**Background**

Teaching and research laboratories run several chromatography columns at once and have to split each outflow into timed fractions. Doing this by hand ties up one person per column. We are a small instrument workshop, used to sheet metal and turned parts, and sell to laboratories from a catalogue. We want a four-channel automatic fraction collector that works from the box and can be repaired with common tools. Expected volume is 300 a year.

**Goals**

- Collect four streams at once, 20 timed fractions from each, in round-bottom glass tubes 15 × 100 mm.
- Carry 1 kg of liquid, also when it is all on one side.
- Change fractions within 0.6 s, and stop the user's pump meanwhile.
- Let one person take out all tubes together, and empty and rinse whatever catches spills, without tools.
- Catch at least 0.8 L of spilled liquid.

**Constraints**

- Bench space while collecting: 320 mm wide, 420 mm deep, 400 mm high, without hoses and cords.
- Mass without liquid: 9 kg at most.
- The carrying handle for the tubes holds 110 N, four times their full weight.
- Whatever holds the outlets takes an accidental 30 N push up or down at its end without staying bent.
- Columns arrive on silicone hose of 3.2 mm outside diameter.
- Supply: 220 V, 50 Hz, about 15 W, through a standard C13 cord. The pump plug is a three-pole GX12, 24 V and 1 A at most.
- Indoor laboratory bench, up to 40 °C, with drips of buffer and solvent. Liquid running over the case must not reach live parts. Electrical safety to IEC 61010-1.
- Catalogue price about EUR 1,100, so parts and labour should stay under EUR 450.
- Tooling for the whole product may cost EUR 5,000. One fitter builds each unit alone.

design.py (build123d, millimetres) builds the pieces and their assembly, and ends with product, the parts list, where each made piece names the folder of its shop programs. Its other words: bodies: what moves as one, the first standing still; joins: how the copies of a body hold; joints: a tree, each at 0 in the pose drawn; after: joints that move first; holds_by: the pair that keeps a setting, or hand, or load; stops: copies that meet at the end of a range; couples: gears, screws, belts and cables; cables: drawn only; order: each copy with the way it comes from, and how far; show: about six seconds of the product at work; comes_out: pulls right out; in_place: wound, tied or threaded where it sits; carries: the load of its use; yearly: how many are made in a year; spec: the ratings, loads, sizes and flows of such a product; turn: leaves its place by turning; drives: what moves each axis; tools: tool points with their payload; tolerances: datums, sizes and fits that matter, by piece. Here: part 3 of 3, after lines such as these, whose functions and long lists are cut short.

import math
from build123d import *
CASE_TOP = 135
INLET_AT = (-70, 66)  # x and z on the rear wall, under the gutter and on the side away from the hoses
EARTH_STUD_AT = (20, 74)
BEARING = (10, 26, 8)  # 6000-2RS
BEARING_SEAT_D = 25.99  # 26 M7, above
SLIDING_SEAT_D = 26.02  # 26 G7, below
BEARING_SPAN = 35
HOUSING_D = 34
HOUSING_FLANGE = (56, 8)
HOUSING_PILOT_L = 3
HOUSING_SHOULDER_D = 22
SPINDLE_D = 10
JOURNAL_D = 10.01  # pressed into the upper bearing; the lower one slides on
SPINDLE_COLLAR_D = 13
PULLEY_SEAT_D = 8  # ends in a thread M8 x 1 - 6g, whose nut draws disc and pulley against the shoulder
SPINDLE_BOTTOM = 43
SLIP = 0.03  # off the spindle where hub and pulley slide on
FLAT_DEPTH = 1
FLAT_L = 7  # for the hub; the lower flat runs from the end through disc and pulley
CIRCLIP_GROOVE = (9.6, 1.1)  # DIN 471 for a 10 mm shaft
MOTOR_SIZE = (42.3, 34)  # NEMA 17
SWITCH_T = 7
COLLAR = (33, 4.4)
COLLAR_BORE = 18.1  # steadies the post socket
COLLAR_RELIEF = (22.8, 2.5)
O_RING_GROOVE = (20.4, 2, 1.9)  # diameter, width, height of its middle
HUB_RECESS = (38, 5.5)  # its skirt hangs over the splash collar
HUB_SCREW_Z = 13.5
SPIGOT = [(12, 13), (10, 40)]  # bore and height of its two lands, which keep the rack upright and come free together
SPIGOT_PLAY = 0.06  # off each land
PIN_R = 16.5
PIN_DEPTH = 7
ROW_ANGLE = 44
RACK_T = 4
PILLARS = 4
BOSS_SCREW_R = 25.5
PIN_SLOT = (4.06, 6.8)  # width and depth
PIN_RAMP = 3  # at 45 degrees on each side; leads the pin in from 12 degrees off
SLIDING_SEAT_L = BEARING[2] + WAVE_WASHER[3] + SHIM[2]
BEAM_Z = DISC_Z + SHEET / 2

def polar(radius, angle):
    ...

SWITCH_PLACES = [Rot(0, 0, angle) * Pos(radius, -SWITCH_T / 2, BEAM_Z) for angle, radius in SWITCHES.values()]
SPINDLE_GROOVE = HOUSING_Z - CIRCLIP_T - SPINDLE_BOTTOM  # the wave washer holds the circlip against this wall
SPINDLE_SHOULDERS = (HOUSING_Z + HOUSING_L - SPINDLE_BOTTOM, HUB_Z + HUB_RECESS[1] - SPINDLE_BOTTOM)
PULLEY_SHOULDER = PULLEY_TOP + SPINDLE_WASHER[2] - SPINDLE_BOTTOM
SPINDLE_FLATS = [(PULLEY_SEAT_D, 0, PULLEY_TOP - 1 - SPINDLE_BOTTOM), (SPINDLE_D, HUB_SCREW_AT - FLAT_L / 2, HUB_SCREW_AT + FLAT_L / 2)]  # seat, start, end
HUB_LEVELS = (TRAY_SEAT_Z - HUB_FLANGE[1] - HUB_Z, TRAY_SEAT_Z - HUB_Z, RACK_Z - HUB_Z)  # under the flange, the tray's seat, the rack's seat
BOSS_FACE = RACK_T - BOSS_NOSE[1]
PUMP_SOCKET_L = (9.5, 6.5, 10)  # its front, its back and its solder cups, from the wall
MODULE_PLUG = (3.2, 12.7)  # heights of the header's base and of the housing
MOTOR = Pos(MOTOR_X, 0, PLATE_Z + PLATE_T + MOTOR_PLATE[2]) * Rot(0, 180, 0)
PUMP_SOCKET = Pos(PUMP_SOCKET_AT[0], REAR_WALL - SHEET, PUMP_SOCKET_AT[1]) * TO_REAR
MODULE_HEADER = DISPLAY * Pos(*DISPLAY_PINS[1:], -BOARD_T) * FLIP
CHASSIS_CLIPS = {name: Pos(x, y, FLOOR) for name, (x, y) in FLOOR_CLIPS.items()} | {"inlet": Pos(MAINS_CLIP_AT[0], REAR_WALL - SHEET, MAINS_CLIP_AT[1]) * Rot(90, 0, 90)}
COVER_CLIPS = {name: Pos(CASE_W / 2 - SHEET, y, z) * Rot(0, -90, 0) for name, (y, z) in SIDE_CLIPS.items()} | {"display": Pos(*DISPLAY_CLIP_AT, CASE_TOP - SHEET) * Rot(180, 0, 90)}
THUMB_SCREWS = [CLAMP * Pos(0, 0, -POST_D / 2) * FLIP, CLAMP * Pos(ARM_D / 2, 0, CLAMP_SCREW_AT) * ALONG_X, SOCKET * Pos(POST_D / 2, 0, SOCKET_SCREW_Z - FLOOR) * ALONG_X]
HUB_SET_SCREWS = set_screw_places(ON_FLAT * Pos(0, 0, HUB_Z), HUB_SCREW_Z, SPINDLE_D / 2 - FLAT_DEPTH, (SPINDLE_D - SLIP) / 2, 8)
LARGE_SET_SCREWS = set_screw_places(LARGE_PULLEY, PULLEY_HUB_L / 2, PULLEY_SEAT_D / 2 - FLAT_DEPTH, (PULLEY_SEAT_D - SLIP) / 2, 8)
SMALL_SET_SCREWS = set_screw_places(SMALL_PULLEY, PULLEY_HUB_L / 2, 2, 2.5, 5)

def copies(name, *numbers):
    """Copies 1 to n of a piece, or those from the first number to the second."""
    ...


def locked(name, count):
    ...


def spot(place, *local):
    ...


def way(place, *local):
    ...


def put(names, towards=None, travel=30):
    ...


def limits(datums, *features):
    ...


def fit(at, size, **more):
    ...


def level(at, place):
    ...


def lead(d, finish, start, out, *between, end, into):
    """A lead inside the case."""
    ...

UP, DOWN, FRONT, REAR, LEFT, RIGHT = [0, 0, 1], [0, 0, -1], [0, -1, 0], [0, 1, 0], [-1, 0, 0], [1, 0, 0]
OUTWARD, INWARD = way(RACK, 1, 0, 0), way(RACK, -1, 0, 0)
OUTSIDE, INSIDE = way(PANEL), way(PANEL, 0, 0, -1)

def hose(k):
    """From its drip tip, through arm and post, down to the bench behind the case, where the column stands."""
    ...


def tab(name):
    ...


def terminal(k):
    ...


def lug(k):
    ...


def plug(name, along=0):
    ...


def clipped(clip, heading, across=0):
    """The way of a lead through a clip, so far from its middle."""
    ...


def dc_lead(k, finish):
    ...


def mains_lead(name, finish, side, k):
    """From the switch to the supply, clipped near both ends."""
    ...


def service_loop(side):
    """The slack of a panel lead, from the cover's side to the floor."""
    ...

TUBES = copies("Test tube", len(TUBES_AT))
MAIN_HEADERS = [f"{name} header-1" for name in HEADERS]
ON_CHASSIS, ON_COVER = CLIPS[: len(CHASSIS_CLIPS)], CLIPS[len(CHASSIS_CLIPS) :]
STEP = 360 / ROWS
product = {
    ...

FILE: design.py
    # Mains, 220 V 0.2 A: inlet, T1A fuse, two-pole rocker, supply; the tabs carry insulated, locking receptacles.
    # Earth: inlet to the chassis stud, from there to the supply and the cover's stud. Post socket and drive standoffs stand on bare steel, with serrated washers.
    # 12 V, 2.1 A: supply to J1 of the main board (0.5 mm2), through its fuse to the stepper driver, the buzzer, the pump relay and the 5 V regulator.
    # 5 V, 0.15 A: controller, memory, display and both optical switches.
    # Stepper, 1 A a phase: driver A1, J2 (3 A), four-core lead. Home and step switch: J3, a three-core lead each, to controller inputs.
    # Display: J4, ten cores, to the module's pins 1 to 6 (ground, 5 V, contrast, select, data, clock), 15 (grounded for serial), 17 (reset), 19 and 20 (light). Keys: J5, nine cores.
    # Pump: J6, three cores, a dry changeover contact (24 V, 1 A) that drops out during a step, at pause, after the last row and without power.
    # The pause key stops the steps; the driver's enable line cuts the motor. There is no brake, fan or stop button.
    "cables": [
        *[hose(k) for k in range(4)],
        lead(2, "brown plastic", tab("L"), FRONT, ((tab("L")[0] + 4, 88, INLET_AT[1] - 2), UP), end=tab("L in"), into=REAR),
        lead(2, "blue plastic", tab("N"), FRONT, ((tab("N")[0] - 4, 88, INLET_AT[1] - 2), UP), end=tab("N in"), into=REAR),
        mains_lead("L out", "brown plastic", 2, 4),
        mains_lead("N out", "blue plastic", -2, 3),
        lead(2.4, "#9acd32 plastic", tab("earth"), FRONT, ((-54, 72, 54), RIGHT), ((EARTH_STUD_AT[0], 94, 48), REAR), ((EARTH_STUD_AT[0], 114, 33), DOWN), end=lug(0), into=FRONT),
        lead(2.4, "#9acd32 plastic", lug(1), LEFT, end=terminal(2), into=LEFT),
        dc_lead(0, "red plastic"),
        dc_lead(1, "black plastic"),
        lead(3.5, "black plastic", spot(MOTOR, 0, -MOTOR_SIZE[0] / 2 - 3, 5 - MOTOR_SIZE[1]), FRONT, (66, -58, 90), end=plug("Motor"), into=DOWN),
        lead(2.5, "grey plastic", spot(SWITCH_PLACES[0], 29, SWITCH_T / 2, 0), way(SWITCH_PLACES[0], 1, 0, 0), ((-98, 10, 50), FRONT), (-94, -45, 52), (-50, -74, 56), end=plug("Sensor", 3.75), into=DOWN),
        lead(2.5, "grey plastic", spot(SWITCH_PLACES[1], 29, SWITCH_T / 2, 0), way(SWITCH_PLACES[1], 1, 0, 0), ((-86, -40, 47), FRONT), (-52, -82, 50), end=plug("Sensor", -3.75), into=DOWN),
        lead(3, "grey plastic", spot(PUMP_SOCKET, 0, 0, -PUMP_SOCKET_L[2]), FRONT, (-112, 80, 48), *clipped(CHASSIS_CLIPS["pump 1"], FRONT), *clipped(CHASSIS_CLIPS["pump 2"], FRONT),
             (-100, -80, 30), ((-40, -94, 58), RIGHT), end=plug("Pump"), into=DOWN),
        # The cover's three leads hang in loops of 240 and more along its right side: it stands beside the case while they are joined, and is lifted 150 over the spindle
        lead(2.4, "#9acd32 plastic", lug(2), FRONT, ((34, 46, 22), RIGHT), ((95, 56, 17), RIGHT), *clipped(CHASSIS_CLIPS["earth"], FRONT), ((122, -55, 17), FRONT), ((125, -75, 36), UP), ((126, -55, 55), REAR),
             *clipped(COVER_CLIPS["earth"], REAR), ((120, 66, 90), UP), ((82, 70, 126), LEFT), end=lug(3), into=LEFT),
        lead(4.5, "grey plastic", spot(MODULE_HEADER, 0, 0, sum(MODULE_PLUG)), INSIDE, ((-50, -123, 92), RIGHT), *clipped(COVER_CLIPS["display"], RIGHT), ((95, -120, 116), RIGHT), *service_loop(2.5),
             ((80, -106, 50), LEFT), ((12, -103, 72), LEFT), end=plug("Display"), into=DOWN),
        lead(4, "grey plastic", plug("Keypad"), INSIDE, ((66, -148, 64), RIGHT), *service_loop(-2.5), ((80, -96, 44), LEFT), ((38, -101, 54), LEFT), end=plug("Key"), into=DOWN),
    ],
    "order": [
        put("Chassis-1"),
        put("Earth stud-1", UP, CASE_TOP),
        put(copies("Foot nut", 4), UP),
        {"put": copies("Cover nut", 2), "path": [[-10, 0, 0], [0, -10, 0], [0, 0, CASE_TOP]]},
        {"put": copies("Cover nut", 3, 4), "path": [[10, 0, 0], [0, -10, 0], [0, 0, CASE_TOP]]},
        put(copies("Inlet nut", 2) + copies("Cover nut", 5, 6), FRONT),
        put(copies("Board standoff", 4), DOWN),
        put(copies("Rubber foot", 4), DOWN),
        put(copies("Foot screw", 4), DOWN),
        put(["Power supply-1", *copies("Drive standoff", 4), *ON_CHASSIS[:-1]], UP, 130),
        put([ON_CHASSIS[-1], "Pump socket-1"], FRONT),
        put("Pump socket nut-1", REAR),
        put(copies("Bonding washer", 4), DOWN),
        put(copies("Supply screw", 2) + copies("Standoff screw", 4), DOWN),
        put(["Mains inlet-1", "Mains rocker-1"], REAR, 40),
        put(copies("Inlet screw", 2), REAR),
        *[put(copy, UP) for copy in ("Earth nut-1", "Earth washer-1", "Earth terminal-1", "Earth washer-3", "Earth nut-3", "Earth terminal-2")],
        {"group": "main board", "steps": [put("Main board-1"), put(MAIN_HEADERS + ["Pump relay-1"], UP)]},
        put("@main board", UP, 60),
        put(copies("Board screw", 4), UP),
        {"group": "drive", "steps": [
            put("Bearing housing-1"),
            {"group": "spindle", "steps": [put("Spindle-1"), put(["Bearing outer ring-2", "Bearing inner ring-2"], DOWN, 70)]},
            put("@spindle", UP, 80),  # pressed in by the outer ring
            put("Shim ring-1", DOWN, 45),
            put("Wave washer-1", DOWN, 45),
            put(["Bearing outer ring-1", "Bearing inner ring-1"], DOWN, 40),
            put("Circlip-1", DOWN),
            put("Drive plate-1", DOWN, 40),
            put(copies("Housing screw", 3), DOWN),
            {"group": "motor", "steps": [
                put("Motor plate-1"),
                put(["Stepper motor-1", "Stepper rotor-1"], UP, 40),
                put(locked("Motor screw", 4), DOWN),
                put("Motor pulley-1", DOWN),  # against a slip gauge on the motor plate, which puts it in line with the large one
                *[put(copy, way(place), 12) for copy, place in zip(locked("Motor set screw", 2), SMALL_SET_SCREWS)],
            ]},
            put("@motor", UP, 60),
            put("Spindle washer-1", DOWN),
            put("Spindle pulley-1", DOWN),
            *[put(copy, way(place), 12) for copy, place in zip(locked("Pulley set screw", 2), LARGE_SET_SCREWS)],
            {"put": ["Toothed belt-1"], "in_place": "wound"},  # endless, and slipped over the pulleys while the motor is loose
            put(locked("Tension screw", 4), UP, 45),
            put("Flag disc-1", DOWN),
            put("Spindle washer-2", DOWN),
            put(locked("Spindle nut", 1), DOWN),
            *[step for k, (name, place) in enumerate(zip(("Home switch", "Step switch"), SWITCH_PLACES)) for step in (
                {"group": name, "steps": [
                    put(f"Switch bracket-{k + 1}"),
                    put(copies("Bracket nut", 2 * k + 1, 2 * k + 2), way(place, 0, -1, 0)),
                    put(copies("Bracket foot nut", 2 * k + 1, 2 * k + 2), DOWN, 8),
                    put(f"{name}-1", way(place, 0, 1, 0)),
                    put(copies("Switch screw", 2 * k + 1, 2 * k + 2), way(place, 0, 1, 0)),
                ]},
                put(f"@{name}", way(place, 1, 0, 0), 50),
            )],
            put(copies("Bracket screw", 4), UP),
        ]},
        put("@drive", UP, 130),
        put(copies("Plate screw", 4), UP),
        {"group": "cover", "steps": [
            put("Cover-1"),
            put("Window seat-1", INSIDE),
            put("Earth stud-2", DOWN),
            put(copies("Display standoff", 4) + copies("Key standoff", 4), OUTSIDE),
            {"put": copies("Nose nut", 2), "path": [[0, 0, 4], [0, 30, 0], [0, 0, -40]]},
            put(copies("Collar washer", 2), UP),
            put(copies("Splash collar", 2), UP),
            put(copies("Collar nut", 2), DOWN),
            put("Socket O-ring-1", UP),
            *[put(copy, DOWN) for copy in ("Earth nut-2", "Earth washer-2", "Earth terminal-4", "Earth washer-5", "Earth nut-5", ON_COVER[-1])],
            put(ON_COVER[:-1], LEFT),
            put("Window-1", OUTSIDE),
            put("Keypad overlay-1", OUTSIDE),
            {"group": "display", "steps": [put(["Display board-1", "Display frame-1", "Display screen-1"]), put("Module header-1", INSIDE)]},
            put("@display", INSIDE),
            {"group": "key board", "steps": [put("Key board-1"), put(copies("Key switch", 7), OUTSIDE), put("Key header-2", INSIDE)]},
            put("@key board", INSIDE),
            put(copies("Display screw", 4) + copies("Key board screw", 4), INSIDE),
            put(["Key plug-2", "Module plug-1"], INSIDE),
        ]},
        put([copy.replace("header", "plug") for copy in MAIN_HEADERS], UP),
        *[put(copy, UP) for copy in ("Earth terminal-3", "Earth washer-4", "Earth nut-4")],
        put("@cover", UP, 150),
        put(copies("Cover screw", 2), RIGHT),
        put(copies("Cover screw", 3, 4), LEFT),
        put(copies("Cover screw", 5, 6), REAR),
        put("Post socket-1", UP, 135),
        put(copies("Bonding washer", 5, 6), DOWN),
        put(copies("Socket screw", 2) + copies("Nose screw", 2), DOWN),
        {"group": "hub", "steps": [put("Hub-1"), put("Drive pin-1", UP)]},
        put("@hub", UP, 50),
        *[put(copy, way(place), 20) for copy, place in zip(locked("Hub set screw", 2), HUB_SET_SCREWS)],
        put("Spill tray-1", UP, 80),
        {"group": "rack", "steps": [
            put("Bottom plate-1"),
            put("Rack boss-1", UP),
            put(locked("Boss screw", 3), DOWN),
            put(copies("Rack foot", PILLARS), DOWN),
            put(copies("Lower pillar", PILLARS), UP),
            put("Middle plate-1", UP, 40),
            put(copies("Upper pillar", PILLARS) + ["Rack stem-1"], UP),
            {"group": "top", "steps": [put("Stem collar-1"), put("Top plate-1", UP), put(copies("Stem screw", 3), UP)]},
            put("@top", UP),
            put(copies("Pillar screw", PILLARS), UP),
            put("Carrying grip-1", UP),
            put(TUBES, UP, 90),
        ]},
        put("@rack", UP, 80),
        put("Post-1", UP, 50),
        put("Thumb screw-3", way(THUMB_SCREWS[2]), 12),
        {"group": "outlet arm", "steps": [put("Clamp-1"), put("Arm-1", INWARD), put("Thumb screw-2", UP, 12)]},
        put("@outlet arm", UP, 85),
        put("Thumb screw-1", OUTWARD, 12),
    ],
    "show": [
        {"move": {"clamp screw": 360, "arm screw": 360}, "seconds": 0.4},
        {"move": {"clamp.slide": 15, "clamp.turn": -60, "arm": 10}, "seconds": 0.9},
        {"move": {"clamp.slide": 0, "clamp.turn": 0, "arm": 0}, "seconds": 0.9},
        {"move": {"clamp screw": 0, "arm screw": 0}, "seconds": 0.4},
        *[step for row in (1, 2, 3, 4) for step in ({"move": {"carousel": row * STEP}, "seconds": 0.5}, {"move": {"carousel": row * STEP}, "seconds": 0.3})],
        {"move": {"carousel": 0}, "seconds": 1.6},
    ],
    "tolerances": {
        "Bearing housing": limits(
            [[HOUSING_FLANGE[0] / 2 - 2, 0, HOUSING_PILOT_L], [HOUSING_D / 2, 0, HOUSING_PILOT_L / 2]],
            fit([BEARING_SEAT_D / 2, 0, BEARING_SPAN + BEARING[2] / 2], [-0.011, 0.01], position=0.03, ra=1.6),
            fit([SLIDING_SEAT_D / 2, 0, BEARING[2] / 2], [-0.013, 0.008], position=0.03, ra=1.6),
            *[level([HOUSING_SHOULDER_D / 2 + 1, 0, z], 0.05) for z in (SLIDING_SEAT_L, BEARING_SPAN)]),
        "Spindle": limits(
            [[SPINDLE_COLLAR_D / 2 - 0.5, 0, SPINDLE_SHOULDERS[0]], [0, JOURNAL_D / 2, SPINDLE_SHOULDERS[0] - BEARING[2] / 2]],
            fit([0, JOURNAL_D / 2, SPINDLE_SHOULDERS[0] - BEARING[2] / 2], [-0.009, 0.003], ra=0.8),
            fit([0, SPINDLE_D / 2, SPINDLE_GROOVE + BEARING[2] / 2], [-0.012, 0], position=0.03, ra=0.8),
            *[fit([0, (seat - SLIP) / 2, end - FLAT_L / 2], [-0.01, 0.012], position=0.03) for seat, _, end in SPINDLE_FLATS],
            level([0, (PULLEY_SEAT_D + SPINDLE_D) / 4, PULLEY_SHOULDER], 0.1),
            level([PULLEY_SEAT_D / 2 - FLAT_DEPTH, 0, BEAM_Z - SPINDLE_BOTTOM], 0.03),
            fit([0, CIRCLIP_GROOVE[0] / 2, SPINDLE_GROOVE + CIRCLIP_GROOVE[1] / 2], "h10"),
            *[level([0, (CIRCLIP_GROOVE[0] + SPINDLE_D) / 4, SPINDLE_GROOVE + z], 0.03) for z in (0, CIRCLIP_GROOVE[1])],
            level([SPINDLE_COLLAR_D / 2 - 0.5, 0, SPINDLE_SHOULDERS[1]], 0.1)),
        "Hub": limits(
            [[SPINDLE_COLLAR_D, 0, HUB_RECESS[1]], [-SPINDLE_D / 2, 0, HUB_SCREW_Z]],
            fit([-SPINDLE_D / 2, 0, HUB_SCREW_Z], "H7", ra=1.6),
            fit([*polar(PIN_R, ROW_ANGLE), HUB_LEVELS[2] - PIN_DEPTH / 2], "H7", position=0.2),
            *[fit([(bore - SPIGOT_PLAY) / 2, 0, HUB_LEVELS[2] + top - 5], "h8", position=0.04, ra=1.6) for bore, top in SPIGOT],
            level([BOSS_SCREW_R, 0, HUB_LEVELS[2]], 0.05)),
        "Rack boss": limits(
            [[0, BOSS_SCREW_R, RACK_T], [0, SPIGOT[0][0] / 2, SPIGOT[0][1] - 5]],
            *[fit([0, bore / 2, top - 5], "H8", position=0.03, ra=1.6) for bore, top in SPIGOT],
            *[level([PIN_R, side * PIN_SLOT[0] / 2, BOSS_FACE + (PIN_RAMP + PIN_SLOT[1]) / 2], 0.02) for side in (1, -1)]),
        "Splash collar": limits(
            [[COLLAR[0] / 2 - 1, 0, 0], [COLLAR_BORE / 2, 0, -COLLAR_RELIEF[1]]],
            fit([COLLAR_BORE / 2, 0, -COLLAR_RELIEF[1]], "H10"),
            fit([O_RING_GROOVE[0] / 2, 0, O_RING_GROOVE[2]], "H10")),
    },
    "spec": {
        "grams": 7600,
        "volts": 220,
        "watts": 15,
        "use": "laboratory bench, indoors",
        "ambient": 40,
        "loads": [{"on": "Carrying grip-1", "newtons": 115, "way": UP}],  # four times the full rack, as for a carrying handle
    },
}
